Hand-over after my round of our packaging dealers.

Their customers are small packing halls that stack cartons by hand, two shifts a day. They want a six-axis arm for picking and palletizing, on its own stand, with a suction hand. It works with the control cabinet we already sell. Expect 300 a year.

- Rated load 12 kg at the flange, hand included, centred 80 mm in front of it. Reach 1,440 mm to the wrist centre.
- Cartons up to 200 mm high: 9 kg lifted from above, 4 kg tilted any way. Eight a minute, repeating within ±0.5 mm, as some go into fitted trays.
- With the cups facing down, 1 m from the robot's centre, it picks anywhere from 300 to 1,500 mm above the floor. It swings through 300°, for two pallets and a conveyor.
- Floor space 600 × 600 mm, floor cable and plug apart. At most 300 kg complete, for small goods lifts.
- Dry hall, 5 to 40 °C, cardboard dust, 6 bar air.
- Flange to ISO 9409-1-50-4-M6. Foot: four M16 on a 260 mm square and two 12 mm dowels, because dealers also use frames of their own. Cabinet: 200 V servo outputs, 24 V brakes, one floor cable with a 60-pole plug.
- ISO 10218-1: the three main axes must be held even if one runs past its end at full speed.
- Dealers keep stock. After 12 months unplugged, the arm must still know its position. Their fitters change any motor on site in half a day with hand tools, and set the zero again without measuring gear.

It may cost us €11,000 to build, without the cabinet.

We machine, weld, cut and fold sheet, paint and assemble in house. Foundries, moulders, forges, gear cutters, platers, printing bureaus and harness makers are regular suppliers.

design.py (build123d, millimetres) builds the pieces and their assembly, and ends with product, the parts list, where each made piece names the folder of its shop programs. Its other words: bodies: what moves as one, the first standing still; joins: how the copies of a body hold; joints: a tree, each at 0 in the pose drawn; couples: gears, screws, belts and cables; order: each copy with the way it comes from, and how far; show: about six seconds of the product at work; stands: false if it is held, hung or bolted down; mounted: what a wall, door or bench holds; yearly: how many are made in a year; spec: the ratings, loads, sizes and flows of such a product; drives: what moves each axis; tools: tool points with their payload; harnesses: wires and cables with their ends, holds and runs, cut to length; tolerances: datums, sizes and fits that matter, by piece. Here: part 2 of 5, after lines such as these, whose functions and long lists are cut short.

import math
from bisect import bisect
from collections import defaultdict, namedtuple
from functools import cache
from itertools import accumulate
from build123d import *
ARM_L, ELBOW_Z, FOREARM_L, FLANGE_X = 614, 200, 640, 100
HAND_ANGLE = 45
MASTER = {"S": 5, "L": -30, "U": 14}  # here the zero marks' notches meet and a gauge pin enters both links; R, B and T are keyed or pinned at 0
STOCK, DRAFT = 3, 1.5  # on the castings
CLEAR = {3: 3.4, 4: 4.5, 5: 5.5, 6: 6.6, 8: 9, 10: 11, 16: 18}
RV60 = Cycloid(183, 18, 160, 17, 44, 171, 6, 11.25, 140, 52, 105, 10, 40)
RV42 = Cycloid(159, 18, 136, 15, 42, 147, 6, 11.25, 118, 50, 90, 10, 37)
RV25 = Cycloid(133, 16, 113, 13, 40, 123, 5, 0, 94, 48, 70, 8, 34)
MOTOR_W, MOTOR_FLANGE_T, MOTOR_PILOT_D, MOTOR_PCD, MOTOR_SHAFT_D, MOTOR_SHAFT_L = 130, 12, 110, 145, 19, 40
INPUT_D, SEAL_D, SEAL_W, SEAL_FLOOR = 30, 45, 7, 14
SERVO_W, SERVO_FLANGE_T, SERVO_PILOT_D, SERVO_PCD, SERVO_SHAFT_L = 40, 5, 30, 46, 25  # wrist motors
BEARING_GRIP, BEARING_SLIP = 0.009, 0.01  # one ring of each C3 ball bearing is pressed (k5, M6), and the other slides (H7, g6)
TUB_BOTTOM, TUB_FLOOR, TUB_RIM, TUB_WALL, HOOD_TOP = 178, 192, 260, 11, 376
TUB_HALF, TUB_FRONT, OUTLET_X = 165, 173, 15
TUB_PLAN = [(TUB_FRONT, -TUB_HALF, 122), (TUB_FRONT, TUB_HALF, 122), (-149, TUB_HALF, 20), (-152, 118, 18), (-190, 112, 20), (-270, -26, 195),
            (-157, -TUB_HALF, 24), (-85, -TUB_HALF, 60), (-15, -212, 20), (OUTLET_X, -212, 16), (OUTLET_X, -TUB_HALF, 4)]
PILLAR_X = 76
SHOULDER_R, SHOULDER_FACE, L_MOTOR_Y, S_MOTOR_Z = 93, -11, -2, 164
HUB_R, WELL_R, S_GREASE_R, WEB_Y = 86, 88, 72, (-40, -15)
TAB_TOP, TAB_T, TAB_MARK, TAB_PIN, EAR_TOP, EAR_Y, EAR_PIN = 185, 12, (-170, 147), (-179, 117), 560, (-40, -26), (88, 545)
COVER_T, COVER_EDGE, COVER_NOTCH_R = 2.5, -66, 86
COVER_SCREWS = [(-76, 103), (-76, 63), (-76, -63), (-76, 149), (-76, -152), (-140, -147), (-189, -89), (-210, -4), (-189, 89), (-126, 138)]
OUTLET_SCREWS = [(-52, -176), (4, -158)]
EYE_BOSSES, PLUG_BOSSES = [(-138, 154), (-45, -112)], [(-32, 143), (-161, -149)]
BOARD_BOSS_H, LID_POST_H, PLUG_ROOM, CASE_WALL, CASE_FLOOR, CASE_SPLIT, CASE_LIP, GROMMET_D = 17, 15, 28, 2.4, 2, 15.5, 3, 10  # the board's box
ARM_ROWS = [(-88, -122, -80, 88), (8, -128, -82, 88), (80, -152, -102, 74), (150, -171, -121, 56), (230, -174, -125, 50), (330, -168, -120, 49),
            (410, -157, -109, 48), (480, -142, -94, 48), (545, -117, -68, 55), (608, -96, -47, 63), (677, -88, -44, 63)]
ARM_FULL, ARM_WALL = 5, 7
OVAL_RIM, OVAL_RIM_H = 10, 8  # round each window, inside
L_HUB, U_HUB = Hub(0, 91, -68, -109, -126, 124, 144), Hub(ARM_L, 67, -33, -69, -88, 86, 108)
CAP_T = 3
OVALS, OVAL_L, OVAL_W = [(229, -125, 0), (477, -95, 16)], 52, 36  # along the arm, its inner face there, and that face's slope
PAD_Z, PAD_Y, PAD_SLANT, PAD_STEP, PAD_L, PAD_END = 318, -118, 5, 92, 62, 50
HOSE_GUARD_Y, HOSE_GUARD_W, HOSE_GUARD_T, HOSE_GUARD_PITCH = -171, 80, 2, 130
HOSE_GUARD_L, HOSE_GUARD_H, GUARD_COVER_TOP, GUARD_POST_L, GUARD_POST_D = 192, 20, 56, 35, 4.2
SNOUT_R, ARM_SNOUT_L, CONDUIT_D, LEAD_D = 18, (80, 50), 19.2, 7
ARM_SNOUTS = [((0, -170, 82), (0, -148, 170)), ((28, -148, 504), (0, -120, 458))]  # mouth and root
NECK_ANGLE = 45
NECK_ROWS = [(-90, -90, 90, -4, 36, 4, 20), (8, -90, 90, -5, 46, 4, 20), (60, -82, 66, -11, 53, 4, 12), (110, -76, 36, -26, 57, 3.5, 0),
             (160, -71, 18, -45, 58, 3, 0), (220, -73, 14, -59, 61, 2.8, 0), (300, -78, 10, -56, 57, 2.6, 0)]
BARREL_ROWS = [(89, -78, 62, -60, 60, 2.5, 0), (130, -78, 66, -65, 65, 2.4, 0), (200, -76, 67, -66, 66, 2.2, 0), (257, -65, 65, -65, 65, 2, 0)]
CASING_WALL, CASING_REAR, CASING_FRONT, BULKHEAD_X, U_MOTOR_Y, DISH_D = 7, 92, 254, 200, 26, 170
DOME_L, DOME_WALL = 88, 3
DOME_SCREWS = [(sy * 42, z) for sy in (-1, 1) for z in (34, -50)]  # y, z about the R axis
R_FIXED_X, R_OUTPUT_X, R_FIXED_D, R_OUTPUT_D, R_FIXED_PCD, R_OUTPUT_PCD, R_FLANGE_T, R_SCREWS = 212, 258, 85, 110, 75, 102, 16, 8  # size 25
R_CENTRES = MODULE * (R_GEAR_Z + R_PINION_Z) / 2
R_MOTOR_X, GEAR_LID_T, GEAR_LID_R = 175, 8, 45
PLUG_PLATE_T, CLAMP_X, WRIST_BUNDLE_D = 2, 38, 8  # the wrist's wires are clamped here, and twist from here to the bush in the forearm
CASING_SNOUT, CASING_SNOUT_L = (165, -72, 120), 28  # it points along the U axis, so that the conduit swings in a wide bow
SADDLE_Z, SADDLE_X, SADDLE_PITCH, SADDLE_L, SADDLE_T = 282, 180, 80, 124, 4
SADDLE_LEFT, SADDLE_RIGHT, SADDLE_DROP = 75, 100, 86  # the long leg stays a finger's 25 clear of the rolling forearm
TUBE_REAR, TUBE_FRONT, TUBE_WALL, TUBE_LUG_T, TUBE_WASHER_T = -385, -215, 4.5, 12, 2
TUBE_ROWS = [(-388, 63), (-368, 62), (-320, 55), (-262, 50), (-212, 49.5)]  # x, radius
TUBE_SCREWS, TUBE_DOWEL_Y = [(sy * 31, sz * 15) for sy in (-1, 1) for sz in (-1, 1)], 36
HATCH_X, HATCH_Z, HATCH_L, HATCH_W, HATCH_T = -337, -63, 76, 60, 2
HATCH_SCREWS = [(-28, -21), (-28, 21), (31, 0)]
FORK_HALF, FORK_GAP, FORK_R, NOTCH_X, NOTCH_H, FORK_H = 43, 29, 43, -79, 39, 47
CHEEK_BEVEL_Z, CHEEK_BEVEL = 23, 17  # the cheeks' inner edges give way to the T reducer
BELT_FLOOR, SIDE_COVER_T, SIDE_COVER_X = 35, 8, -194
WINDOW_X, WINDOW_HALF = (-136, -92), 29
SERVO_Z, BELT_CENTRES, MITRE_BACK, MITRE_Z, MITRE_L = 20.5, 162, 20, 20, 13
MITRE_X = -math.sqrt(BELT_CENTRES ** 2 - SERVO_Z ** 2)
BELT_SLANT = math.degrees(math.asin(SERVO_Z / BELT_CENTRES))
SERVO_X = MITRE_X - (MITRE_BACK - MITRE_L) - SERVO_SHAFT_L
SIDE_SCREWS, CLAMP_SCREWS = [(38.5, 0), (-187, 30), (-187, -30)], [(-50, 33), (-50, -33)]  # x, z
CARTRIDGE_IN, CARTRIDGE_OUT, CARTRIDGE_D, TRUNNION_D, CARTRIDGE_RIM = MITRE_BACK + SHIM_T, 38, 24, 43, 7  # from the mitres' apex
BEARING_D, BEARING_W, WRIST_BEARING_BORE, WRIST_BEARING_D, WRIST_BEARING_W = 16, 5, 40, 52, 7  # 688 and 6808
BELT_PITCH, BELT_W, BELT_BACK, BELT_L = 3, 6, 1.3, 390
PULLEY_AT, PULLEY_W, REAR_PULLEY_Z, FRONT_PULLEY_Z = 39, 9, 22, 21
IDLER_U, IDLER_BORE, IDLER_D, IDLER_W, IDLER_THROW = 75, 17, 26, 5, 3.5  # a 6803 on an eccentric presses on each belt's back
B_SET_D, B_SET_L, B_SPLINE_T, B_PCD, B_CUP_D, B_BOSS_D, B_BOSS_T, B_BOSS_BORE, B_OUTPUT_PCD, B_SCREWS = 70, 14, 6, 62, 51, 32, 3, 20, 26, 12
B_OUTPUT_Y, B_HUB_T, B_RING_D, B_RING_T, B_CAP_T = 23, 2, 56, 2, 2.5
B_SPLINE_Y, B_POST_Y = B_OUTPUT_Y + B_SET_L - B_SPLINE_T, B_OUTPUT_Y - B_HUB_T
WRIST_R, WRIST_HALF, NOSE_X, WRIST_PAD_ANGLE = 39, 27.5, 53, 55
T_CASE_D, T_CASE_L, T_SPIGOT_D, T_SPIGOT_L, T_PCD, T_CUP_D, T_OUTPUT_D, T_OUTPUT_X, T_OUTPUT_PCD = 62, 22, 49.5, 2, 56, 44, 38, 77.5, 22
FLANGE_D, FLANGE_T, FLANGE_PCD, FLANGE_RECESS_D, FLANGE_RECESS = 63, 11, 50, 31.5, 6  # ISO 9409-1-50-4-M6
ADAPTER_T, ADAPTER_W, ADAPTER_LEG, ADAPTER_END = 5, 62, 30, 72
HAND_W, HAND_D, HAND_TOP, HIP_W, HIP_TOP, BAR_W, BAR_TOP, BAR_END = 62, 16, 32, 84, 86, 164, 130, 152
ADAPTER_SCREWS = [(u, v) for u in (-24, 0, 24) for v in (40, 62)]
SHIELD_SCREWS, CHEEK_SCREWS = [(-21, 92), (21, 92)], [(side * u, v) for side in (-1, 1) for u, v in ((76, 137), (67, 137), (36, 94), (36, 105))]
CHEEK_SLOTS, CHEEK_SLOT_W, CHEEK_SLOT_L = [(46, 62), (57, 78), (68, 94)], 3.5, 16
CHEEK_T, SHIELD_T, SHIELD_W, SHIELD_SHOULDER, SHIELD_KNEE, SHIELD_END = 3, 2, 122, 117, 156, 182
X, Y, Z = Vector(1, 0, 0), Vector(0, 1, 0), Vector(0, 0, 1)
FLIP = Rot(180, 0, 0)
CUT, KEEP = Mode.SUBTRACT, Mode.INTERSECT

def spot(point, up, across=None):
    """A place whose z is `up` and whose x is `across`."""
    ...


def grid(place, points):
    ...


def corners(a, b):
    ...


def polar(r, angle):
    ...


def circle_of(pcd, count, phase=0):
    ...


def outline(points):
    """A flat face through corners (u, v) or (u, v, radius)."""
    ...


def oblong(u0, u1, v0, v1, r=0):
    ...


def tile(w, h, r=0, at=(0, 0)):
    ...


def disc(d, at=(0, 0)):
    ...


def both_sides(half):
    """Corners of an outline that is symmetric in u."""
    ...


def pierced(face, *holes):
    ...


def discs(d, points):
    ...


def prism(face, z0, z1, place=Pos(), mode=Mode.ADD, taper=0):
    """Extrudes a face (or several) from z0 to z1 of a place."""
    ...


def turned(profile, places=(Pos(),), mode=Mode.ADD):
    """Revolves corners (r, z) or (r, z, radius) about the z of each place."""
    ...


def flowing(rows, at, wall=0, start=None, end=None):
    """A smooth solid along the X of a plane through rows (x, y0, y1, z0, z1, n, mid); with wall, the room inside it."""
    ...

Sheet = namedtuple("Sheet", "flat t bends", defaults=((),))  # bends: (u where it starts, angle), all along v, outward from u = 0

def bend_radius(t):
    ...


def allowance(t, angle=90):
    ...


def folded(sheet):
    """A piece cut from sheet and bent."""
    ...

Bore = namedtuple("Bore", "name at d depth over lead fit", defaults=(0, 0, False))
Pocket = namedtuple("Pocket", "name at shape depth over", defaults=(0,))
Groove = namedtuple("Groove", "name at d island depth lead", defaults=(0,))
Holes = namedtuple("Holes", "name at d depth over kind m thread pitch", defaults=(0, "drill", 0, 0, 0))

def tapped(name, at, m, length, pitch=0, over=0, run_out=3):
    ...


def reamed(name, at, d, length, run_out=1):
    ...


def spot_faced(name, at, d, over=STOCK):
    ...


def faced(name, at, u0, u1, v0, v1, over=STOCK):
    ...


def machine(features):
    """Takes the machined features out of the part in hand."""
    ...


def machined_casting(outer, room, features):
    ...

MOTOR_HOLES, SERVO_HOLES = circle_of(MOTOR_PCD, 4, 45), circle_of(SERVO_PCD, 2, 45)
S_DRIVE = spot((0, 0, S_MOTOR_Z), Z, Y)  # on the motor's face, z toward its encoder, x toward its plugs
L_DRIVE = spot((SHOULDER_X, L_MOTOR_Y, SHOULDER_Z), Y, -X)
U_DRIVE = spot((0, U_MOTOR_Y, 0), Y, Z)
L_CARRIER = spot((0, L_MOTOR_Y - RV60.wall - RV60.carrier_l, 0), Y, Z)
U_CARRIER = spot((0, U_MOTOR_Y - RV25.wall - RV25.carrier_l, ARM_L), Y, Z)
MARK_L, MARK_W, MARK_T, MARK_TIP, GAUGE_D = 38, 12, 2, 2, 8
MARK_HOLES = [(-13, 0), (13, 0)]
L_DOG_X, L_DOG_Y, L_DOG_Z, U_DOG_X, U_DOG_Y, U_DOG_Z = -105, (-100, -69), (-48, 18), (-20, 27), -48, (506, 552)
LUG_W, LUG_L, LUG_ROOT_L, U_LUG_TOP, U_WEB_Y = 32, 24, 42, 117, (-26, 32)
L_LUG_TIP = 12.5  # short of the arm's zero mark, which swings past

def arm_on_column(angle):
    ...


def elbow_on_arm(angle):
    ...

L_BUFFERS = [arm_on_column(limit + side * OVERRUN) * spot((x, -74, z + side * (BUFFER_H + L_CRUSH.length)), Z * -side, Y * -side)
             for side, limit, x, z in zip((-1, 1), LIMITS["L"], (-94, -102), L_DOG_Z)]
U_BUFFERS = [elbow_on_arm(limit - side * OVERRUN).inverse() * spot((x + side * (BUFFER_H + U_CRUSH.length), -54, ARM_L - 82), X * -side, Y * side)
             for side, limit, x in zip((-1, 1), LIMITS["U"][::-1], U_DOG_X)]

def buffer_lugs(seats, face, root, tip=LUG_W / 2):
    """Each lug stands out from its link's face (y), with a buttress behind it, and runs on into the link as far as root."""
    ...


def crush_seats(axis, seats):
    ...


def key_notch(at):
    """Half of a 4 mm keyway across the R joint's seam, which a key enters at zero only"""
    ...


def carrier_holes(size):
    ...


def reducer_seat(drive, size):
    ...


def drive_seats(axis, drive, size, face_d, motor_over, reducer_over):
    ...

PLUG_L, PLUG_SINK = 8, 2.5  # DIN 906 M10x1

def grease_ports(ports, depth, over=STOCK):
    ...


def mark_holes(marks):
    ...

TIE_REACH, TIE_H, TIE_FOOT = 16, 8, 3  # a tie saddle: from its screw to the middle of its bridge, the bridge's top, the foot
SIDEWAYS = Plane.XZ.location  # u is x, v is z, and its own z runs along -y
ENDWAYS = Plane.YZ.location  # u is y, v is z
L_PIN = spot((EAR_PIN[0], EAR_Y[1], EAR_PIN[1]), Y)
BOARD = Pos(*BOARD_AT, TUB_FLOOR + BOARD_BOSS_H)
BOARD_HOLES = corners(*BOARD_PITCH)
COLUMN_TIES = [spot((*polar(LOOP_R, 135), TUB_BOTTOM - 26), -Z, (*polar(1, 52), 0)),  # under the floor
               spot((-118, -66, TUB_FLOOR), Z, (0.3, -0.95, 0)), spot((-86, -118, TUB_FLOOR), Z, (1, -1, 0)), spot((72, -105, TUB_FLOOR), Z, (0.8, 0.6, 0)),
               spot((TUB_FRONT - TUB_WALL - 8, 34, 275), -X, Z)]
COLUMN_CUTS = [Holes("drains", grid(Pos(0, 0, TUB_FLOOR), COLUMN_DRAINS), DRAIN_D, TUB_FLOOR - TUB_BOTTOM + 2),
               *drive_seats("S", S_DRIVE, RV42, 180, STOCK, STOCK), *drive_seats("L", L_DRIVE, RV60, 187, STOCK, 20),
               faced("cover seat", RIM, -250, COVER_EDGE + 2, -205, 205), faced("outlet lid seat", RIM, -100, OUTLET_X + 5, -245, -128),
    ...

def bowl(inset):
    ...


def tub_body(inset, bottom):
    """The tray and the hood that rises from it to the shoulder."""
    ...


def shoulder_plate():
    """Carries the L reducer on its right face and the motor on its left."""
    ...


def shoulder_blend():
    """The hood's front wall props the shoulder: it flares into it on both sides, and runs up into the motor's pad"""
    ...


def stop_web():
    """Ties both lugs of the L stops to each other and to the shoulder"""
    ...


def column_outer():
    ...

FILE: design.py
@cache
def column_inside():
    """Shoulder, hub and bosses: what stands in the tray's room."""
    seat = S_MOTOR_Z - RV42.wall - STOCK
    with BuildPart() as piece:
        prism(discs(19, COVER_SCREWS[:3]), TUB_FLOOR - 2, TUB_RIM + STOCK)  # posts
        prism(discs(19, COVER_SCREWS[3:] + OUTLET_SCREWS), TUB_RIM - 16, TUB_RIM + STOCK)  # lugs on the wall
        prism(discs(26, EYE_BOSSES + PLUG_BOSSES), TUB_FLOOR - 2, TUB_RIM + STOCK)
        bowl(1)
        add(shoulder_plate())
        add(shoulder_blend())
        prism(tile(MOTOR_W + 14, MOTOR_W + 14, 32), -16, STOCK, L_DRIVE, taper=14)
        prism(disc(RV60.flange_d + 1), -6, STOCK, reducer_seat(L_DRIVE, RV60))
        buffer_lugs(L_BUFFERS, *WEB_Y, L_LUG_TIP)
        prism(stop_web(), -WEB_Y[1], -WEB_Y[0], SIDEWAYS)
        prism(outline([(66, 470), (130, 520), (116, EAR_TOP, 4), (68, EAR_TOP, 4)]), -EAR_Y[1], -EAR_Y[0], SIDEWAYS)  # zero mark ear
        prism(outline([(-27, 480), (-15, 480), (-21, EAR_TOP - 8, 4), (-27, EAR_TOP - 5)]), 70, 80, ENDWAYS)  # its rib
        turned([(0, seat), (HUB_R, seat), (HUB_R + 1, S_MOTOR_Z - 14, 4), (WELL_R + 9, S_MOTOR_Z - 8, 4), (WELL_R + 10, TUB_FLOOR - 1), (0, TUB_FLOOR - 1)])
        prism(discs(13, BOARD_HOLES), -BOARD_BOSS_H - 2, 0, BOARD, taper=3)
        prism(oblong(-12, 12, -9, 24, 4), -28, 0, COLUMN_TIES[0], taper=DRAFT)
        prism(oblong(-12, 12, -10, 24, 4), -12, 0, COLUMN_TIES[-1])
    return piece.part


@cache
def column_room():
    with BuildPart() as room:
        add(tub_body(TUB_WALL, TUB_FLOOR))
        add(column_inside(), mode=CUT)
        prism(outline([(PILLAR_X - 4, 400), (PILLAR_X - 4, 318, 30), (TUB_FRONT, 256), (TUB_FRONT, 400)]), 30, 170, SIDEWAYS, CUT)  # haunch under the right flank
        turned([(0, S_MOTOR_Z + STOCK), (WELL_R, S_MOTOR_Z + STOCK, 2), (WELL_R + 1, TUB_FLOOR + 2), (0, TUB_FLOOR + 2)])
        prism(outline([(-101, 32, 12), (-135, 32, 16), (-135, -44, 16), (-101, -44, 12)]), TUB_BOTTOM - 6, TUB_FLOOR + 2)  # the harness comes up here
        for drive, size in ((S_DRIVE, RV42), (L_DRIVE, RV60)):
            turned([(0, 8), (size.spigot_d / 2 - STOCK, 8), (size.spigot_d / 2 - STOCK - 1, 2 - size.spigot_l, 3), (0, 2 - size.spigot_l)], [reducer_seat(drive, size)])
    return room.part


def make_column():
    return machined_casting(column_outer(), column_room(), COLUMN_CUTS)


TRAY_COVER = Sheet(pierced(outline(TUB_PLAN), oblong(COVER_EDGE, 300, -300, 300), disc(2 * COVER_NOTCH_R), *discs(30, EYE_BOSSES[:1] + PLUG_BOSSES[1:]),
                           *discs(CLEAR[5], COVER_SCREWS)), COVER_T)
OUTLET_LID = Sheet(pierced((outline(TUB_PLAN) & oblong(COVER_EDGE + 1.5, OUTLET_X - 3, -300, -134, 6)).face(), *discs(CLEAR[5], OUTLET_SCREWS)), COVER_T)
ZERO_MARK = Sheet(pierced(tile(MARK_L, MARK_W, 1.5), outline([(-3, 7), (0, MARK_TIP), (3, 7)]), *discs(CLEAR[3], MARK_HOLES)), MARK_T)


def make_tray_cover():
    return folded(TRAY_COVER)


def make_outlet_lid():
    return folded(OUTLET_LID)


def make_zero_mark():
    return folded(ZERO_MARK)


# ================================================================ lower arm
ARM_PLANE = Plane((0, 0, 0), Z, -X)
ARM_SECTIONS = [(s, outer, inner, -half, half, ARM_FULL, 0) for s, outer, inner, half in ARM_ROWS]
ARM_ENDS = dict(start=(ARM_ROWS[0][3], "y"), end=(ARM_ROWS[-1][3], "y"))
ARM_PADS = Pos(0, PAD_Y, PAD_Z) * Rot(-PAD_SLANT, 0, 0) * spot((0, 0, 0), Y, Z)  # u along the arm
HOSE_GUARD = Pos(0, HOSE_GUARD_Y, PAD_Z) * Rot(-PAD_SLANT, 0, 0) * SIDEWAYS
HOSE_GUARD_HOLES = [(0, -HOSE_GUARD_PITCH / 2), (0, HOSE_GUARD_PITCH / 2)]
GUARD_TIES = [HOSE_GUARD * Pos(u - TIE_REACH, v, HOSE_GUARD_T) * Rot(0, 0, -90) for u, v in HOSE_GUARD_HOLES]
PAD_HOLES = [(i * PAD_STEP / 2 + j * u, k * v) for i in (-1, 1) for j in (-1, 1) for k in (-1, 1) for u, v in ((21, 38), (10, 27))]
ARM_PORTS = [spot(mouth, Vector(mouth) - Vector(root)) for mouth, root in ARM_SNOUTS]
L_PAD_X, L_PAD_Y, L_PAD_Z = (-22, 12), -93, (100, 152)
ARM_MARKS = [spot((MARK_TIP, L_PAD_Y, 129), Y, -Z), spot((-MARK_TIP, U_DOG_Y, 527), Y, Z)]
U_PIN = U_DRIVE * Pos(-77, 0)
ARM_PINS = [spot((pin.position.X, y, pin.position.Z), Y) for pin, y in ((arm_on_column(MASTER["L"]).inverse() * L_PIN, L_PAD_Y), (elbow_on_arm(MASTER["U"]) * U_PIN, U_DOG_Y))]
ARM_HUBS = [("L", L_HUB, L_CARRIER, RV60), ("U", U_HUB, U_CARRIER, RV25)]


def cap_seat(hub):
    return spot((0, hub.cap, hub.z), -Y, Z)


def screw_floor(hub):
    return spot((0, hub.floor, hub.z), -Y, Z)


def cap_holes(hub):
    return circle_of((hub.room_d + hub.cap_d) / 2, 4, 45)


def hub_cuts(axis, hub, carrier, size):
    skirt, rise = spot((0, hub.skirt, hub.z), Y, Z), hub.skirt - carrier.position.Y
    return [Bore(f"{axis} skirt edge", skirt, 2 * hub.r + 6, 0, STOCK),
            Bore(f"{axis} skirt", skirt, size.spigot_d + 4, rise - 4, lead=1),
            Bore(f"{axis} carrier pilot", carrier * Pos(0, 0, 4), size.carrier_d, 4, lead=1, fit=True),
            Bore(f"{axis} cap seat", cap_seat(hub), hub.cap_d + 2, 0, 26),
            Bore(f"{axis} screw floor", cap_seat(hub), hub.room_d, hub.floor - hub.cap),
            Holes(f"{axis} carrier screws", grid(screw_floor(hub), carrier_holes(size)), CLEAR[size.carrier_m], carrier.position.Y - hub.floor + 4),
            tapped(f"{axis} cap screws", grid(cap_seat(hub), cap_holes(hub)), 4, 9)]


ARM_CUTS = [*hub_cuts(*ARM_HUBS[0]), *hub_cuts(*ARM_HUBS[1]),
            tapped("guard screws", grid(HOSE_GUARD, HOSE_GUARD_HOLES), 4, 12),
            tapped("equipment holes", grid(ARM_PADS, [*PAD_HOLES, (-20, -26)]), 6, 9, over=1), tapped("clip hole", [spot((25, -125, 186), Y)], 6, 6, over=1, run_out=1.6),
            *[tapped("pad hole", [spot(at, Y)], 4, 7) for at in ((-14, L_PAD_Y, 141), (-14, L_PAD_Y, 128), (-14, U_DOG_Y, 532), (L_DOG_X + 13, L_DOG_Y[1], L_DOG_Z[0] + 7))],
            *[reamed("gauge pin", [pin], GAUGE_D, 10, run_out=0) for pin in ARM_PINS],
            *[Holes("conduit way", [port], 23.5, length - 2, 0, "tap", 25, 13, 1.5) for port, length in zip(ARM_PORTS, ARM_SNOUT_L)],
            *mark_holes(ARM_MARKS)]


def hub_drum(hub):
    return [(0, hub.skirt + STOCK), (hub.r, hub.skirt + STOCK), (hub.r, hub.cap + 4, 14), (hub.cap_d / 2 + 2, hub.cap - STOCK - 1), (0, hub.cap - STOCK - 1)]


@cache
def arm_outer():
    with BuildPart() as piece:
        add(flowing(ARM_SECTIONS, ARM_PLANE, **ARM_ENDS))
        for hub in (L_HUB, U_HUB):
            turned(hub_drum(hub), [spot((0, 0, hub.z), Y, X)])
        for way in (-1, 1):
            prism([tile(PAD_L, 22, 6, (i * PAD_STEP / 2, -11)) for i in (-1, 1)], 0, way * PAD_END, ARM_PADS * SIDEWAYS, taper=DRAFT)
        for port, length in zip(ARM_PORTS, ARM_SNOUT_L):
            turned([(0, 0), (SNOUT_R, 0, 2), (SNOUT_R, -length), (0, -length)], [port])
        turned([(0, 0), (13, 0), (16, -9), (0, -9)], grid(HOSE_GUARD, HOSE_GUARD_HOLES))
        for ends, y, (z0, z1), height in ((L_PAD_X, L_PAD_Y, L_PAD_Z, 34), (U_DOG_X, U_DOG_Y, U_DOG_Z, 43)):  # the zero marks' pads
            loft([SIDEWAYS * Pos(0, 0, -y) * oblong(*ends, z0, z1, 5), SIDEWAYS * Pos(0, 0, height - y) * oblong(*ends, z0 - 1, z1 + 8, 13)])
        low, high = L_DOG_Z  # the dog's back leans in, to clear the column's hood
        prism(outline([(L_DOG_X + 6, low, 2), (-60, low), (-60, high), (L_DOG_X, high, 2)]), -L_DOG_Y[1], -L_DOG_Y[0], SIDEWAYS)
        prism(oblong(-58, -20, ARM_L + 20, ARM_L + 46, 5), 50, 82, SIDEWAYS)
    return piece.part


def oval(grow=0):
    return Face(Wire([Edge.make_ellipse(OVAL_L / 2 + grow, OVAL_W / 2 + grow)]))


@cache
def arm_room():
    with BuildPart() as room:
        add(flowing(ARM_SECTIONS[1:-1], ARM_PLANE, ARM_WALL))
        for s, y, slope in OVALS:
            prism(oval(OVAL_RIM), -ARM_WALL - OVAL_RIM_H, 0, Pos(0, y, s) * Rot(-slope, 0, 0) * spot((0, 0, 0), Y, Z), CUT)
        for _, hub, carrier, size in ARM_HUBS:
            axis = spot((0, 0, hub.z), Y, X)
            prism(disc(hub.cap_d + 14), -200, 0, axis, CUT)
            prism(oblong(-120, 120, -40, 40), -200, 0, axis, CUT)
            prism(disc(hub.room_d - 2 * STOCK), hub.floor - STOCK, hub.cap - 30, axis)
            prism(disc(size.carrier_d - 2 * STOCK), carrier.position.Y + STOCK, hub.skirt + 8, axis)
        for s, y, _ in OVALS:
            prism(oval(), -26, 10, spot((0, y, s), Y, Z))
    return room.part


def make_lower_arm():
    return machined_casting(arm_outer(), arm_room(), ARM_CUTS)


def cap_sheet(hub):
    return Sheet(pierced(disc(hub.cap_d), *discs(CLEAR[4], cap_holes(hub))), CAP_T)


GUARD_BEND = HOSE_GUARD_W / 2 - HOSE_GUARD_T - bend_radius(HOSE_GUARD_T)
GUARD_ROOT = GUARD_BEND + allowance(HOSE_GUARD_T) - HOSE_GUARD_T - bend_radius(HOSE_GUARD_T)  # u of the flat = this + the height of a flange
GUARD_TOP, GUARD_COVERS, GUARD_COVER_HOLES = GUARD_POST_L + 2 * HOSE_GUARD_T, (-HOSE_GUARD_L / 4, HOSE_GUARD_L / 4), corners(57, 30)
GUARD_POSTS = [(u, middle + v) for middle in GUARD_COVERS for u, v in GUARD_COVER_HOLES]
HOSE_GUARD_CUTS = [Holes("post holes", grid(Pos(0, 0, HOSE_GUARD_T), GUARD_POSTS), GUARD_POST_D, HOSE_GUARD_T + 1)]
HOSE_GUARD_SHEET = Sheet(pierced(tile(2 * (GUARD_ROOT + HOSE_GUARD_H), HOSE_GUARD_L, 1), *discs(CLEAR[4], HOSE_GUARD_HOLES)), HOSE_GUARD_T, ((GUARD_BEND, 90), (-GUARD_BEND, 90)))
GUARD_COVER_LEG = [(GUARD_ROOT + 7, GUARD_COVER_TOP / 2, 2), (GUARD_ROOT + 15, HOSE_GUARD_L / 4 - 1, 4), (GUARD_ROOT + GUARD_TOP - HOSE_GUARD_H - 1, HOSE_GUARD_L / 4 - 1, 0)]
GUARD_COVER_SHEET = HOSE_GUARD_SHEET._replace(flat=pierced(outline(both_sides([(u, -v, r) for u, v, r in GUARD_COVER_LEG] + GUARD_COVER_LEG[::-1])),
                                                           *discs(CLEAR[3], GUARD_COVER_HOLES)))


def make_shoulder_cap():
    return folded(cap_sheet(L_HUB))


def make_elbow_cap():
    return folded(cap_sheet(U_HUB))


def make_hose_guard():
    with BuildPart() as piece:
        add(folded(HOSE_GUARD_SHEET))
        machine(HOSE_GUARD_CUTS)
    return piece.part


def make_guard_cover():
    return folded(GUARD_COVER_SHEET)


# ================================================================ elbow casing
BARREL_PLANE = Plane((0, 0, ELBOW_Z), X, -Y)
NECK_PLANE = Plane((0, 0, 0), (polar(1, NECK_ANGLE)[0], 0, polar(1, NECK_ANGLE)[1]), -Y)
NECK_SECTIONS = [(s, u0, u1, -y1, -y0, n, -mid) for s, u0, u1, y0, y1, n, mid in NECK_ROWS]


def on_r_axis(x, way=1):
    return spot((x, 0, ELBOW_Z), X * way, Y * way)  # v is up either way


CASING_PORT = spot(CASING_SNOUT, -Y)
LEAD_PORT = spot((108, 59, 78), Y)
CASING_MARK = Rot(0, 14, 0) * spot((0, 4, -91), -Z)
U_PLUG_TURNS, U_PLUG_LEAN, U_PLUG_BOSS_D = (-11.25, 123.75), 15, 17  # inlet, and the outlet
U_GREASE = [Rot(0, turn, 0) * spot((0, 17, -95), (0, *polar(1, U_PLUG_LEAN - 90))) for turn in U_PLUG_TURNS]
SADDLE = spot((SADDLE_X, 0, SADDLE_Z), Z, -Y)  # u to the right, v forward
SADDLE_HOLES = [(0, -SADDLE_PITCH / 2), (0, SADDLE_PITCH / 2)]
R_FIXED_HOLES, R_OUTPUT_HOLES = circle_of(R_FIXED_PCD, R_SCREWS, 22.5), circle_of(R_OUTPUT_PCD, R_SCREWS, 22.5)
DOME_GATE = (0, BARREL_ROWS[0][2] - DOME_WALL / 2)
# The R gears run in a grease room cast on the bulkhead. Its lid carries the motor, sits on two dowels and goes on with flange sealant
GEAR_LID, GEAR_ROOM_L = on_r_axis(R_MOTOR_X + GEAR_LID_T, -1), BULKHEAD_X - R_MOTOR_X - GEAR_LID_T
GEAR_LID_SCREWS, GEAR_LID_DOWELS, GEAR_FILLER = both_sides([(27, 27), (26.5, -48)]), both_sides([(31, -27)]), (0, 32)
PLUG_PLATE_SCREWS = both_sides([(14, 52)])
# The forearm comes off while the R drive stays shut: with the elbow cover off, a straight driver draws its eight screws through this plugged hole,
# one at every 45 degrees of R, and its motors are unplugged at the hatch. The wrist's screws then lie open at the end of the tube
R_ACCESS = on_r_axis(BULKHEAD_X - 2, -1) * Pos(*polar(R_OUTPUT_PCD / 2, 121.5))


def gear_lid_shape(grow=0):
    r = GEAR_LID_R + grow
    return outline(both_sides([(r, r, r), (r, -11, 30), (27 + grow, -R_CENTRES - 25 - grow, 18 + grow)]))


U_PLUG_CUTS = [[spot_faced("grease plug's seat", [at], U_PLUG_BOSS_D + 3), tapped("grease port", [at], 10, 9, 1), Holes("grease way", [at], 5, 42)] for at in U_GREASE]
CASING_CUTS = [*drive_seats("U", U_DRIVE, RV25, 148, 31, 12),
               Bore("front face", on_r_axis(CASING_FRONT), 144, 0, STOCK),
               key_notch(on_r_axis(CASING_FRONT)),
               Bore("R output room", on_r_axis(CASING_FRONT), R_OUTPUT_D + 4, 22, lead=1),
               Bore("R reducer pilot", on_r_axis(CASING_FRONT - 22), R_FIXED_D, CASING_FRONT - 22 - R_FIXED_X, lead=1, fit=True),
               Bore("R gear passage", on_r_axis(R_FIXED_X), 60, R_FIXED_X - BULKHEAD_X + 4),
               Pocket("cover seat", on_r_axis(CASING_REAR, -1), oblong(-66, 66, -82, 68, 40), 0, STOCK),
               Pocket("relief for the cover's gate", on_r_axis(CASING_REAR, -1), tile(26, 22, 6.5, DOME_GATE), 0.5),
               Pocket("gear lid's seat", GEAR_LID, gear_lid_shape(1.5), 0, STOCK),
               spot_faced("R reducer screw seats", grid(on_r_axis(BULKHEAD_X, -1), R_FIXED_HOLES), 9, GEAR_ROOM_L),
               spot_faced("pinion room", grid(on_r_axis(BULKHEAD_X + 2, -1), [(0, -R_CENTRES)]), 22, 5),
               Holes("R reducer screws", grid(on_r_axis(R_FIXED_X), R_FIXED_HOLES), CLEAR[4], 16),
               Holes("way to the R output screws", [R_ACCESS], 9, 36, 0, "tap", 10, PLUG_L + 2, 1),
               tapped("gear lid screws", grid(GEAR_LID, GEAR_LID_SCREWS), 4, 10), reamed("gear lid dowels", grid(GEAR_LID, GEAR_LID_DOWELS), 8, 12),
               tapped("plug plate screws", grid(on_r_axis(CASING_REAR, -1), PLUG_PLATE_SCREWS), 4, 10),
               reamed("U gauge pin", [U_PIN], GAUGE_D, RV25.wall + STOCK), *crush_seats("U", U_BUFFERS),
               tapped("cover screws", grid(on_r_axis(CASING_REAR, -1), DOME_SCREWS), 4, 10),
               spot_faced("bracket seats", grid(SADDLE, SADDLE_HOLES), 36), tapped("bracket screws", grid(SADDLE, SADDLE_HOLES), 8, 15),
               Holes("conduit way", [CASING_PORT], 23.5, CASING_SNOUT_L + 6, 0, "tap", 25, 13, 1.5), tapped("lead gland", [LEAD_PORT], 16, 16, 1.5),
               *[cut for port in U_PLUG_CUTS for cut in port],
               *mark_holes([CASING_MARK])]


@cache
def casing_outer():
    with BuildPart() as piece:
        buffer_lugs(U_BUFFERS, U_MOTOR_Y - RV25.wall + 2, U_WEB_Y[1])
        prism(tile(300, 300), U_LUG_TOP, ELBOW_Z, mode=CUT)  # they stay under the elbow cover
        prism(oblong(24, CASING_REAR, 80, U_LUG_TOP), -U_WEB_Y[1], -U_WEB_Y[0], SIDEWAYS)  # a web braces the upper one against the neck
        add(flowing(BARREL_ROWS, BARREL_PLANE))
        add(flowing(NECK_SECTIONS, NECK_PLANE, start=(90, "z"), end=(60, "dome")))
        prism(disc(RV25.flange_d + 9), -20, STOCK, reducer_seat(U_DRIVE, RV25))
        turned([(0, 0), (SNOUT_R, 0, 2), (SNOUT_R + 1, -CASING_SNOUT_L), (0, -CASING_SNOUT_L)], [CASING_PORT])
        turned([(0, 2.5), (14, 2), (17, -24), (0, -24)], grid(SADDLE, SADDLE_HOLES))
        turned([(0, 0), (13, 0, 2), (16, -18), (0, -18)], [LEAD_PORT])
        turned([(0, 0), (8, 0, 3), (17, -24), (0, -24)], [spot((132, 58, 46), Y)])
        for port in U_GREASE:
            prism(disc(U_PLUG_BOSS_D), -14, STOCK, port)
        prism(tile(MARK_L + 8, MARK_W + 6, 4), -22, 0, CASING_MARK)
    return piece.part


@cache
def casing_room():
    with BuildPart() as room:
        add(flowing([(CASING_REAR - 12, *BARREL_ROWS[0][1:]), *BARREL_ROWS[1:]], BARREL_PLANE, CASING_WALL))
        add(flowing([(90, -74, 24, *NECK_SECTIONS[3][3:]), *NECK_SECTIONS[4:]], NECK_PLANE, CASING_WALL + 1, start=(30, "dome"), end=(60, "dome")))
        prism(tile(300, 400), -2, 100, on_r_axis(BULKHEAD_X), CUT)
        prism(disc(2 * LUG_ROOT_L, (82, 76)), 10, 60, SIDEWAYS, CUT)  # the wall is thicker under the stop's lug
        prism(gear_lid_shape(), -GEAR_ROOM_L, STOCK, GEAR_LID, CUT)
        prism(outline(both_sides([(29, 29, 29), (29, -8, 20), (17, -R_CENTRES - 20, 20)])), 2 - GEAR_ROOM_L, STOCK, GEAR_LID)
        prism(disc(12, GEAR_FILLER), -8, STOCK, GEAR_LID)
        prism(oblong(-21, 21, GEAR_LID_R + 2.5, 80, 4), -18, 20, on_r_axis(CASING_REAR, -1), CUT)  # the plug plate's lug
        prism([tile(26, 26, 7, (u + math.copysign(7, u), v + math.copysign(7, v))) for u, v in DOME_SCREWS], -18, 20, on_r_axis(CASING_REAR, -1), CUT)
        turned([(0, -20), (27, -20), (27, STOCK), (R_FIXED_D / 2 - STOCK, STOCK), (R_FIXED_D / 2 - STOCK, 23), (R_OUTPUT_D / 2 - 1, 23), (R_OUTPUT_D / 2 - 1, 52), (0, 52)],
               [on_r_axis(R_FIXED_X)])
        turned([(0, STOCK), (DISH_D / 2 - STOCK, STOCK, 3), (DISH_D / 2 - 2, 36), (0, 36)], [U_DRIVE])
    return room.part


def make_elbow_casing():
    return machined_casting(casing_outer(), casing_room(), CASING_CUTS)


GEAR_LID_TOP = Pos(0, 0, GEAR_LID_T)
LID_SERVO, LID_TIE = GEAR_LID_TOP * Pos(0, -R_CENTRES), GEAR_LID_TOP * Pos(24, 0) * Rot(0, 0, -90)
R_SERVO, CASING_TIE = GEAR_LID * LID_SERVO, GEAR_LID * LID_TIE
GEAR_LID_CUTS = [Bore("motor pilot", LID_SERVO, SERVO_PILOT_D, GEAR_LID_T + 0.5, lead=0.5, fit=True), Bore("seal seat", GEAR_LID_TOP, SEAL_D, SEAL_W, lead=0.5, fit=True),
                 Bore("shaft's way", GEAR_LID_TOP * Pos(0, 0, -SEAL_W), INPUT_D + 8, GEAR_LID_T - SEAL_W + 0.5),
                 tapped("motor and saddle screws", [*grid(LID_SERVO, SERVO_HOLES), LID_TIE * Pos(0, TIE_REACH)], 4, GEAR_LID_T + 1.5, run_out=1.6),
                 Holes("screws", grid(GEAR_LID_TOP, GEAR_LID_SCREWS), CLEAR[4], GEAR_LID_T + 0.5), reamed("dowels", grid(GEAR_LID_TOP, GEAR_LID_DOWELS), 8, GEAR_LID_T + 0.5),
                 tapped("filler", grid(GEAR_LID_TOP, [GEAR_FILLER]), 10, GEAR_LID_T + 1, 1, run_out=1.6)]


def make_gear_lid():
    with BuildPart() as piece:
        prism(gear_lid_shape(), 0, GEAR_LID_T)
        machine(GEAR_LID_CUTS)
    return piece.part


# The plug plate hangs in the casing's mouth: the wrist's plugs snap into it, and its tongue carries their clamp. u runs down
TONGUE_Z = WRIST_BUNDLE_D / 2 + TIE_H  # over the R axis
PLUG_PLATE, PLUG_WINDOWS = spot((CASING_REAR, 0, ELBOW_Z + 28), -X, -Z), {"power": (-16.5, 6), "signals": (15, 7)}  # v, and the poles in a row
WRIST_CLAMP = spot((CLAMP_X, 0, ELBOW_Z + TONGUE_Z), -Z)
PLATE_BEND = PLUG_PLATE.position.Z - WRIST_CLAMP.position.Z - PLUG_PLATE_T - bend_radius(PLUG_PLATE_T)
CLAMP_U = PLATE_BEND + allowance(PLUG_PLATE_T) + CASING_REAR - PLUG_PLATE_T - bend_radius(PLUG_PLATE_T) - CLAMP_X


def panel_opening(poles):
    """For a two-row Micro-Fit panel plug, with `poles` in a row: its shroud, a notch at each end for its ears, and one on top for its catch."""
    shroud = 1.5 * poles + 2.25
    half = [(3.85, shroud), (2.1, shroud), (2.1, shroud + 2), (-2.1, shroud + 2), (-2.1, shroud), (-3.85, shroud), (-3.85, 2.25), (-5.6, 2.25)]
    return outline(half + [(u, -v) for u, v in reversed(half)])


PLUG_PLATE_EDGE = [(-28, 20, 2), (-9, 20, 3), (-9, 33, 2), (PLATE_BEND + 16, 33, 4)]
PLUG_PLATE_SHEET = Sheet(pierced(outline([*PLUG_PLATE_EDGE, (CLAMP_U + 7, 22, 4), (CLAMP_U + 7, -8, 4), *[(u, -v, r) for u, v, r in reversed(PLUG_PLATE_EDGE)]]),
                                 *[Pos(0, v) * panel_opening(poles) for v, poles in PLUG_WINDOWS.values()],
                                 *discs(CLEAR[4], [(CLAMP_U, TIE_REACH), *[(PLUG_PLATE.position.Z - ELBOW_Z - z, y) for y, z in PLUG_PLATE_SCREWS]])),
                         PLUG_PLATE_T, ((PLATE_BEND, 90),))


def make_plug_plate():
    return folded(PLUG_PLATE_SHEET)


DOME_SEAT = 5  # under the screw heads
FLUTE_SILL, FLUTE_MOUTH_W, FLUTE_ANGLE = 20, 9, 32  # each flute opens through the skin where that is still 2 thick
FLUTE_MOUTHS = [Pos(u, v) * Rot(0, 0, math.copysign(FLUTE_ANGLE if u > 0 else 180 - FLUTE_ANGLE, v)) for u, v in DOME_SCREWS]


def dome(wall, past):
    """The cover's skin, or the room inside it, with a flute down to each screw."""
    rim = BARREL_ROWS[0][1:]
    crown = [v - math.copysign(4, v) for v in rim[:4]]
    with BuildPart() as body:
        add(flowing([(CASING_REAR - DOME_L, *crown, *rim[4:]), (CASING_REAR + 15, *rim)], BARREL_PLANE, wall, start=(30, "dome")))
        prism(tile(300, 300), past, 30, on_r_axis(CASING_REAR), CUT)
        foot = -5 if wall else DOME_SEAT
        turned([(0, foot), (4.5 + wall, foot), (7 + wall, DOME_L), (0, DOME_L)], grid(on_r_axis(CASING_REAR, -1), DOME_SCREWS), CUT)
        for mouth in () if wall else FLUTE_MOUTHS:
            prism(oblong(0, 15, -FLUTE_MOUTH_W / 2, FLUTE_MOUTH_W / 2, 3), FLUTE_SILL, DOME_L, on_r_axis(CASING_REAR, -1) * mouth, CUT, -DRAFT)
    return body.part


def dome_room():
    return dome(DOME_WALL, 2)


def make_elbow_cover():
    with BuildPart() as piece:
        add(dome(0, 0))
        add(dome_room(), mode=CUT)
        prism(discs(CLEAR[4], DOME_SCREWS), -1, DOME_SEAT, on_r_axis(CASING_REAR, -1), CUT)
    return piece.part

# The valve bracket straddles the casing; its long right leg carries the ejector.
SADDLE_BENDS = [reach - bend_radius(SADDLE_T) for reach in (SADDLE_LEFT, SADDLE_RIGHT)]
LEFT_ROOT, SADDLE_ROOT = (bend + allowance(SADDLE_T) - bend_radius(SADDLE_T) for bend in SADDLE_BENDS)  # u of the flat = this + the depth under the top
EJECTOR = spot((312, -SADDLE_RIGHT - SADDLE_T, 170), -Y)
EJECTOR_HOLES = corners(70, 40)
BRACKET_TIE = spot((232, -SADDLE_RIGHT - SADDLE_T, 256), -Y, (-0.95, 0, -0.3))
LEFT_LEG_SCREWS = [spot((SADDLE_X + 54, SADDLE_LEFT + SADDLE_T, z), Y) for z in (237, 207)]  # for the user's cable clips


def on_leg(x, z, r=0):
    """A point of the bracket's right leg, in its flat."""
    return SADDLE_ROOT + SADDLE_Z - z, x - SADDLE_X, r


def leg_holes(places):
    return [on_leg(p.position.X, p.position.Z)[:2] for p in places]


VALVE_BRACKET = Sheet(pierced(outline([(-LEFT_ROOT - SADDLE_DROP, -SADDLE_L / 2, 3), on_leg(SADDLE_X - SADDLE_L / 2, 245, 5), on_leg(212, 200, 5), on_leg(238, 126, 5), on_leg(360, 130, 5),
                                       on_leg(468, 202, 5), on_leg(462, 268, 5), on_leg(SADDLE_X + SADDLE_L / 2, 268, 4), (-LEFT_ROOT - SADDLE_DROP, SADDLE_L / 2, 3)]),
                              *discs(CLEAR[8], SADDLE_HOLES), *discs(CLEAR[4], leg_holes(grid(EJECTOR, EJECTOR_HOLES) + [BRACKET_TIE * Pos(0, TIE_REACH)])),
                              *discs(CLEAR[4], [(SADDLE_ROOT - LEFT_ROOT - u, v) for u, v in leg_holes(LEFT_LEG_SCREWS)])),
                      SADDLE_T, ((-SADDLE_BENDS[0], -90), (SADDLE_BENDS[1], -90)))


def make_valve_bracket():
    return folded(VALVE_BRACKET)


# ================================================================ forearm
def on_forearm(x, way=1):
    return spot((x, 0, 0), X * way, Y * way)


def motors_way(clear):
    return tile(SERVO_W + 2 * clear, SERVO_W + 2 * SERVO_Z + 2 * clear, 7)


HATCH = spot((HATCH_X, 0, HATCH_Z), -Z)
TUBE_SEAT, TUBE_LUGS = on_forearm(R_OUTPUT_X - FOREARM_L, -1), on_forearm(TUBE_FRONT - TUBE_LUG_T, -1)
TUBE_DOWELS = [(-TUBE_DOWEL_Y, 0), (TUBE_DOWEL_Y, 0)]
TUBE_CUTS = [faced("rear face", on_forearm(TUBE_REAR, -1), -75, 75, -75, 75),
             Bore("R output pilot", on_forearm(TUBE_REAR, -1), R_OUTPUT_D, R_OUTPUT_X - FOREARM_L - TUBE_REAR, lead=0.5, fit=True),
             tapped("R output screws", grid(TUBE_SEAT, R_OUTPUT_HOLES), 4, 11),
             faced("front face", on_forearm(TUBE_FRONT), -62, 62, -62, 62),
             Pocket("motors' way", on_forearm(TUBE_FRONT), motors_way(2), TUBE_LUG_T + STOCK), key_notch(on_forearm(TUBE_REAR, -1)),
             spot_faced("wrist screw seats", grid(TUBE_LUGS, TUBE_SCREWS), 16),  # thick washers spread 8 kN of preload to 52 MPa
             Holes("wrist screws", grid(on_forearm(TUBE_FRONT), TUBE_SCREWS), CLEAR[5], TUBE_LUG_T + 1),
             reamed("dowels", grid(on_forearm(TUBE_FRONT), TUBE_DOWELS), 5, TUBE_LUG_T + STOCK),
             faced("hatch seat", HATCH, -56, 56, -48, 48), tapped("hatch screws", grid(HATCH, HATCH_SCREWS), 4, 8)]


def tube_body(inset, x0, x1):
    rows = [(r - inset, x) for x, r in TUBE_ROWS]
    with BuildPart() as body:
        with BuildSketch(Plane(on_forearm(0) * SIDEWAYS)):
            with BuildLine():
                Spline(*rows)
                Polyline(rows[-1], (0, rows[-1][1]), (0, rows[0][1]), rows[0])
            make_face()
        revolve(axis=Axis.X)
        prism(tile(200, 200), x0, x1, on_forearm(0), KEEP)
    return body.part


@cache
def tube_outer():
    with BuildPart() as piece:
        add(tube_body(0, TUBE_REAR - 10, TUBE_FRONT + 10))
        prism(tile(HATCH_L + 8, HATCH_W + 8, 19), -26, 2, HATCH, taper=6)
    return piece.part


@cache
def tube_room():
    bore = 2 * (TUBE_ROWS[-1][1] - TUBE_WALL)
    with BuildPart() as room:
        add(tube_body(TUBE_WALL, TUBE_REAR + 19, TUBE_FRONT - TUBE_LUG_T - 2))
        prism(discs(13, HATCH_SCREWS), -17, 0, HATCH, CUT)
        prism(disc(bore), TUBE_REAR - 10, TUBE_REAR + 20, on_forearm(0))
        prism(motors_way(2 - STOCK), TUBE_FRONT - TUBE_LUG_T - STOCK, TUBE_FRONT + 10, on_forearm(0))
        prism(tile(44, 38, 9, (1, 0)), -30, 8, HATCH)
    return room.part


def make_forearm_tube():
    return machined_casting(tube_outer(), tube_room(), TUBE_CUTS)


HATCH_SHEET = Sheet(pierced(tile(HATCH_L, HATCH_W, 14), *discs(CLEAR[4], HATCH_SCREWS)), HATCH_T)


def make_hatch():
    return folded(HATCH_SHEET)


# ---------------------------------------------------------------- wrist housing
# The T train is the B train turned half round about the forearm's axis. A side's z points outward; its v runs down on the B side.
B_SIDE, T_SIDE = spot((0, 0, 0), Y), spot((0, 0, 0), -Y)
APEX = Pos(MITRE_X, -SERVO_Z) * Rot(0, 0, BELT_SLANT)
B_SERVO, T_SERVO = spot((SERVO_X, 0, SERVO_Z), -X, Y), spot((SERVO_X, 0, -SERVO_Z), -X, -Y)
B_CASE_HOLES, B_OUTPUT_HOLES = circle_of(B_PCD, B_SCREWS, BELT_SLANT), circle_of(B_OUTPUT_PCD, B_SCREWS, 180 / B_SCREWS)
BELT_ROOM = outline([(29.5, 29.5, 29.5), (-28, 29.5, 20), (-42, 26, 12), (-60, 26, 12), (-150, 41, 30), (-181.5, 41, 12), (-181.5, -41, 12), (-150, -41, 30), (-60, -26, 12),
                     (-42, -26, 12), (-28, -29.5, 20), (29.5, -29.5, 29.5)])
MITRE_FILLER, B_PIN = Pos(MITRE_X, SERVO_Z, BELT_FLOOR), Pos(-28, 17)  # each mitre room is greased from the other side's belt room


def cartridge_holes(d):
    return circle_of(d + CARTRIDGE_RIM, 3)


def fork_profile(rear, inset=0, r=0):
    half = [(FORK_R - inset, FORK_R - inset, FORK_R - inset), (-25, FORK_R - inset, 100), (-60, NOTCH_H - inset, 100), (NOTCH_X - 12, NOTCH_H - inset, 100),
            (-150, FORK_H - inset, 100), (rear, FORK_H - inset, r)]
    return outline(half + [(x, -z, r) for x, z, r in reversed(half)])


def pulley_radius(teeth):
    return teeth * BELT_PITCH / (2 * math.pi) - 0.38


def idler_at():
    """Where the idler takes up a belt's spare length, with its eccentric at mid travel."""
    a, b, rest = pulley_radius(REAR_PULLEY_Z), pulley_radius(FRONT_PULLEY_Z), BELT_CENTRES - IDLER_U
    spare = BELT_L - 2 * BELT_CENTRES - BELT_PITCH * (REAR_PULLEY_Z + FRONT_PULLEY_Z) / 2
    return Pos(IDLER_U, a + (b - a) * IDLER_U / BELT_CENTRES + BELT_BACK + IDLER_D / 2 - math.sqrt(2 * spare * IDLER_U * rest / BELT_CENTRES))


def side_cuts(side):
    face, floor = side * Pos(0, 0, FORK_HALF), side * Pos(0, 0, BELT_FLOOR)
    return [faced("cover seat", face, -235, 62, -62, 62, STOCK + 2), Pocket("belt room", face, BELT_ROOM, FORK_HALF - BELT_FLOOR),
            Pocket("lightening window", floor, oblong(*WINDOW_X, -WINDOW_HALF, WINDOW_HALF, 12), BELT_FLOOR + 1),
            Bore("cartridge seat", floor * APEX, CARTRIDGE_D, BELT_FLOOR - 4, lead=0.5, fit=True),
            tapped("cartridge screws", grid(floor * APEX, cartridge_holes(CARTRIDGE_D)), 3, 8), tapped("cover screws", grid(face, SIDE_SCREWS + CLAMP_SCREWS), 3, 7),
            tapped("idler screw", [floor * APEX * idler_at() * Pos(IDLER_THROW, 0)], 4, 9), *grease_ports([side * MITRE_FILLER], BELT_FLOOR - 10, 0)]


def servo_cuts(servo):
    return [Bore("motor pilot", servo, SERVO_PILOT_D, 4, lead=0.5, fit=True), spot_faced("mitre room", [servo * Pos(0, 0, -45)], 24, 41),
            tapped("motor screws", grid(servo, SERVO_HOLES), 4, 9)]


TRUNNION = T_SIDE * Rot(0, 0, BELT_SLANT + 180)
B_LEDGE = B_SIDE * Pos(0, 0, B_SPLINE_Y - B_RING_T)
FORK_CUTS = [*side_cuts(B_SIDE), Bore("B reducer seat", B_SIDE * Pos(0, 0, FORK_HALF), B_SET_D, FORK_HALF - B_LEDGE.position.Y, lead=0.5, fit=True),
             Bore("B bearing ring's seat", B_LEDGE, B_RING_D, 8, lead=0.4, fit=True), tapped("B reducer screws", grid(B_LEDGE, B_CASE_HOLES), 3, 8.5),
             Bore("trunnion seat", B_SIDE * Pos(0, 0, -FORK_GAP), TRUNNION_D, BELT_FLOOR - FORK_GAP + 1, fit=True),  # through the left cheek, so that both bearings stand in line
             *side_cuts(T_SIDE), Bore("trunnion's way in", T_SIDE * Pos(0, 0, BELT_FLOOR), TRUNNION_D + 0.2, 1, lead=0.5),
             reamed("B gauge pin", [T_SIDE * B_PIN * Pos(0, 0, BELT_FLOOR)], GAUGE_D / 2, 7),
             tapped("trunnion screws", grid(TRUNNION * Pos(0, 0, BELT_FLOOR), cartridge_holes(TRUNNION_D)), 3, 8),
             faced("rear face", on_forearm(TUBE_FRONT, -1), -62, 62, -62, 62, STOCK + 2),
             Pocket("motor room", on_forearm(TUBE_FRONT, -1), tile(SERVO_W + 3, SERVO_W + 2 * SERVO_Z + 3, 6.5), SERVO_X - TUBE_FRONT),
             *servo_cuts(B_SERVO), *servo_cuts(T_SERVO), tapped("tube screws", grid(on_forearm(TUBE_FRONT, -1), TUBE_SCREWS), 5, 14),
             reamed("dowels", grid(on_forearm(TUBE_FRONT, -1), TUBE_DOWELS), 5, 10)]


def b_boss():
    """Stands in from the left cheek, and takes the B reducer's screws."""
    face, lean = B_POST_Y + FORK_GAP - WRIST_HALF, FORK_R * math.tan(math.radians(DRAFT))
    with BuildPart() as boss:
        prism(disc(2 * WRIST_R), 0, BELT_FLOOR + 1, B_SIDE)
        prism(outline([(face, 0), (face + lean, FORK_R), (-1, FORK_R), (-1, -FORK_R), (face + lean, -FORK_R)]), -FORK_R, FORK_R, ENDWAYS, CUT)
    return boss.part


@cache
def fork_outer():
    wide, rear, r = FORK_HALF + STOCK + 1, TUBE_FRONT - STOCK - 1, TUBE_ROWS[-1][1]
    half = [(rear, wide, 0), (60, wide, 0), (60, FORK_GAP, 0), (NOTCH_X, FORK_GAP, 4)]
    with BuildPart() as piece:
        prism(outline(half + [(x, -y, r) for x, y, r in reversed(half)]), 0, 60, taper=DRAFT)
        mirror(about=Plane.XY)
        prism(fork_profile(rear - 5), -60, 60, SIDEWAYS, KEEP)
        for half_turn in (Pos(), FLIP):
            prism(oblong(NOTCH_X + 6, 70, -FORK_GAP, FORK_GAP, 4), CHEEK_BEVEL_Z, FORK_R + 1, half_turn, CUT, -CHEEK_BEVEL)
        add(b_boss())
        turned([(0, rear - 5), (r, rear - 5), (r, TUBE_FRONT + 2), (r + 28, TUBE_FRONT + 44), (r + 28, 70), (0, 70)], [spot((0, 0, 0), X, Z)], KEEP)
    return piece.part


def fork_room():
    rear = on_forearm(SERVO_X - STOCK, -1)
    with BuildPart() as room:
        prism(tile(SERVO_W - STOCK, SERVO_W + 2 * SERVO_Z - STOCK, 5), 0, 35, rear)
        prism(discs(18, [(0, -SERVO_Z), (0, SERVO_Z)]), -44, 0, rear)
        prism(oblong(WINDOW_X[0] + STOCK, WINDOW_X[1] - STOCK, STOCK - WINDOW_HALF, WINDOW_HALF - STOCK, 9), -55, 55, SIDEWAYS)
    return room.part


def make_wrist_housing():
    return machined_casting(fork_outer(), fork_room(), FORK_CUTS)


SIDE_COVER_SHAPE, SIDE_COVER_EDGE, SIDE_COVER_SKIN, SIDE_COVER_GRIP = fork_profile(SIDE_COVER_X, 0.5, 16), 2, 2, 4.8
SIDE_COVER_CUTS = [Pocket("belt room", FLIP, BELT_ROOM, SIDE_COVER_T - SIDE_COVER_SKIN), Holes("screws", grid(FLIP, SIDE_SCREWS + CLAMP_SCREWS), CLEAR[3], SIDE_COVER_T + 1),
                   spot_faced("screw heads", grid(Pos(0, 0, SIDE_COVER_GRIP), SIDE_SCREWS + CLAMP_SCREWS), 6, SIDE_COVER_T - SIDE_COVER_GRIP)]


def make_side_cover():
    with BuildPart() as piece:
        prism(SIDE_COVER_SHAPE, 0, SIDE_COVER_T)
        chamfer(piece.edges().group_by(Axis.Z)[-1], SIDE_COVER_EDGE)
        machine(SIDE_COVER_CUTS)
    return piece.part


# ---------------------------------------------------------------- wrist body
T_UNIT_HOLES, T_OUTPUT_HOLES = circle_of(T_PCD, 10), circle_of(T_OUTPUT_PCD, 6)
SWIVEL_HOLES, T_CASE_HOLES = ([T_UNIT_HOLES[k] for k in picked] for picked in ((1, 4, 6, 9), (2, 3, 7, 8)))  # the other two lie beside the body
NOSE = on_forearm(0) * Rot(0, 0, 180)
WRIST_SHAPE = outline([(NOSE_X, T_CASE_D / 2, 0), (36, T_CASE_D / 2, 12), (16, WRIST_R, 30), (-WRIST_R, WRIST_R, WRIST_R), (-WRIST_R, -WRIST_R, WRIST_R),
                       (16, -WRIST_R, 30), (36, -T_CASE_D / 2, 12), (NOSE_X, -T_CASE_D / 2, 0)])
WRIST_FILLER, WRIST_PAD = spot((0, -6, WRIST_R), Z), Rot(0, WRIST_PAD_ANGLE, 0) * spot((0, -4, -WRIST_R), -Z)
BOSS_ROOM = outline([((WRIST_R + 1.5) / math.sin(math.radians(70)), 0, WRIST_R + 1.5), (24, 52, 11), (-52, 52, 11), (-52, -52, 11), (24, -52, 11)])
WRIST_CUTS = [Bore("bearing seat", T_SIDE * Pos(0, 0, WRIST_HALF), WRIST_BEARING_D - BEARING_GRIP, WRIST_BEARING_W, lead=0.5, fit=True),
              Bore("inner ring's relief", T_SIDE * Pos(0, 0, WRIST_HALF - WRIST_BEARING_W), 48, 0.5), Bore("mitre room", T_SIDE * Pos(0, 0, MITRE_BACK), 41, MITRE_BACK + 7),
              reamed("B gauge pin", [T_SIDE * B_PIN * Pos(0, 0, WRIST_HALF)], GAUGE_D / 2, 8),
              Pocket("room for the cheek's boss", B_SIDE * Pos(0, 0, WRIST_HALF), BOSS_ROOM, WRIST_HALF - B_POST_Y),
              Groove("bearing post", B_SIDE * Pos(0, 0, B_POST_Y), B_RING_D + 2, WRIST_BEARING_BORE + BEARING_GRIP, WRIST_BEARING_W, 0.5),
              Groove("outer ring's relief", B_SIDE * Pos(0, 0, B_POST_Y - WRIST_BEARING_W), B_RING_D + 2, WRIST_BEARING_BORE + 4, 0.5),
              Bore("B hub's pilot", B_SIDE * Pos(0, 0, B_POST_Y), B_BOSS_BORE, 3, lead=0.3, fit=True),
              tapped("B output screws", grid(B_SIDE * Pos(0, 0, B_POST_Y), B_OUTPUT_HOLES), 3, 8.5),
              Bore("T reducer pilot", on_forearm(NOSE_X), T_SPIGOT_D, T_SPIGOT_L + 0.5, lead=0.4, fit=True),
              Bore("cartridge room", on_forearm(NOSE_X - T_SPIGOT_L), 40, NOSE_X - T_SPIGOT_L - BELT_FLOOR),
              Bore("cartridge seat", on_forearm(BELT_FLOOR), CARTRIDGE_D, BELT_FLOOR - 5, lead=0.5, fit=True),
              tapped("cartridge screws", grid(NOSE * Pos(0, 0, BELT_FLOOR), cartridge_holes(CARTRIDGE_D)), 3, 8),
              tapped("T reducer screws", grid(on_forearm(NOSE_X), SWIVEL_HOLES + T_CASE_HOLES), 3, 10),
              *grease_ports([WRIST_FILLER], 18, 0), Pocket("pad", WRIST_PAD, tile(34, 22, 3.5), 2)]


def make_wrist_body():
    with BuildPart() as piece:
        prism(WRIST_SHAPE, -WRIST_HALF, WRIST_HALF, SIDEWAYS)
        machine(WRIST_CUTS)
    return piece.part


# ================================================================ hand
ADAPTER = spot((0, 0, 0), X, -Z)  # on the flange; u runs toward the bend
ADAPTER_CENTRE = Vector(ADAPTER_LEG, 0, ADAPTER_T + bend_radius(ADAPTER_T))
ADAPTER_DROP = (ADAPTER_LEG + ADAPTER_T + bend_radius(ADAPTER_T)) * math.sin(math.radians(HAND_ANGLE))  # v where the bend ends
HAND_FACE = ADAPTER * Pos(ADAPTER_CENTRE) * Rot(0, -HAND_ANGLE, 0) * spot((-ADAPTER_DROP, 0, -bend_radius(ADAPTER_T)), -Z, Y)
ADAPTER_ROOT = ADAPTER_LEG + allowance(ADAPTER_T, HAND_ANGLE) - ADAPTER_DROP
FLANGE_HOLES, FLANGE_DOWEL = circle_of(FLANGE_PCD, 4, 45), (-FLANGE_PCD / 2, 0)
ADAPTER_SHEET = Sheet(pierced(oblong(-ADAPTER_LEG - 4, ADAPTER_ROOT + ADAPTER_END, -ADAPTER_W / 2, ADAPTER_W / 2, 4), *discs(CLEAR[6], FLANGE_HOLES)),
                      ADAPTER_T, ((ADAPTER_LEG, HAND_ANGLE),))
SPIGOT_NECK_D, SPIGOT_GRIP, PORT_D, PORT_L = 16, 0.04, 12, 8.5  # the spigot is pressed into the adapter, and its stub seals in the flange's vacuum port
ADAPTER_CUTS = [reamed("dowel", grid(FLIP, [FLANGE_DOWEL]), 6, ADAPTER_T + 1), reamed("spigot", [FLIP], SPIGOT_NECK_D, ADAPTER_T + 1),
                Holes("hand screws", grid(ADAPTER.inverse() * HAND_FACE * Pos(0, 0, ADAPTER_T), ADAPTER_SCREWS), CLEAR[5], ADAPTER_T + 1)]
CHEEK_SHEET = Sheet(pierced(outline(both_sides([(ADAPTER_W / 2 + 1, ADAPTER_END + 1, 2), (ADAPTER_W / 2 + 1, 40, 2), (48, 46, 6), (76, 88, 20), (84, BAR_END, 4)])),
                            *discs(CLEAR[5], SHIELD_SCREWS), *discs(CLEAR[4], CHEEK_SCREWS), *[tile(CHEEK_SLOT_W, CHEEK_SLOT_L, CHEEK_SLOT_W / 2, p) for p in both_sides(CHEEK_SLOTS)]),
                    CHEEK_T)
SHIELD = Pos(0, SHIELD_SHOULDER + 10) * Rot(0, 0, 90)  # the shield's flat, on the hand's face
SHIELD_SHAPE = outline(both_sides([(28, ADAPTER_END + 1, 2), (28, SHIELD_SHOULDER, 2), (SHIELD_W / 2, SHIELD_SHOULDER, 6), (SHIELD_W / 2, SHIELD_END, 4)]))
SHIELD_KNEE_U = SHIELD_KNEE - SHIELD.position.Y
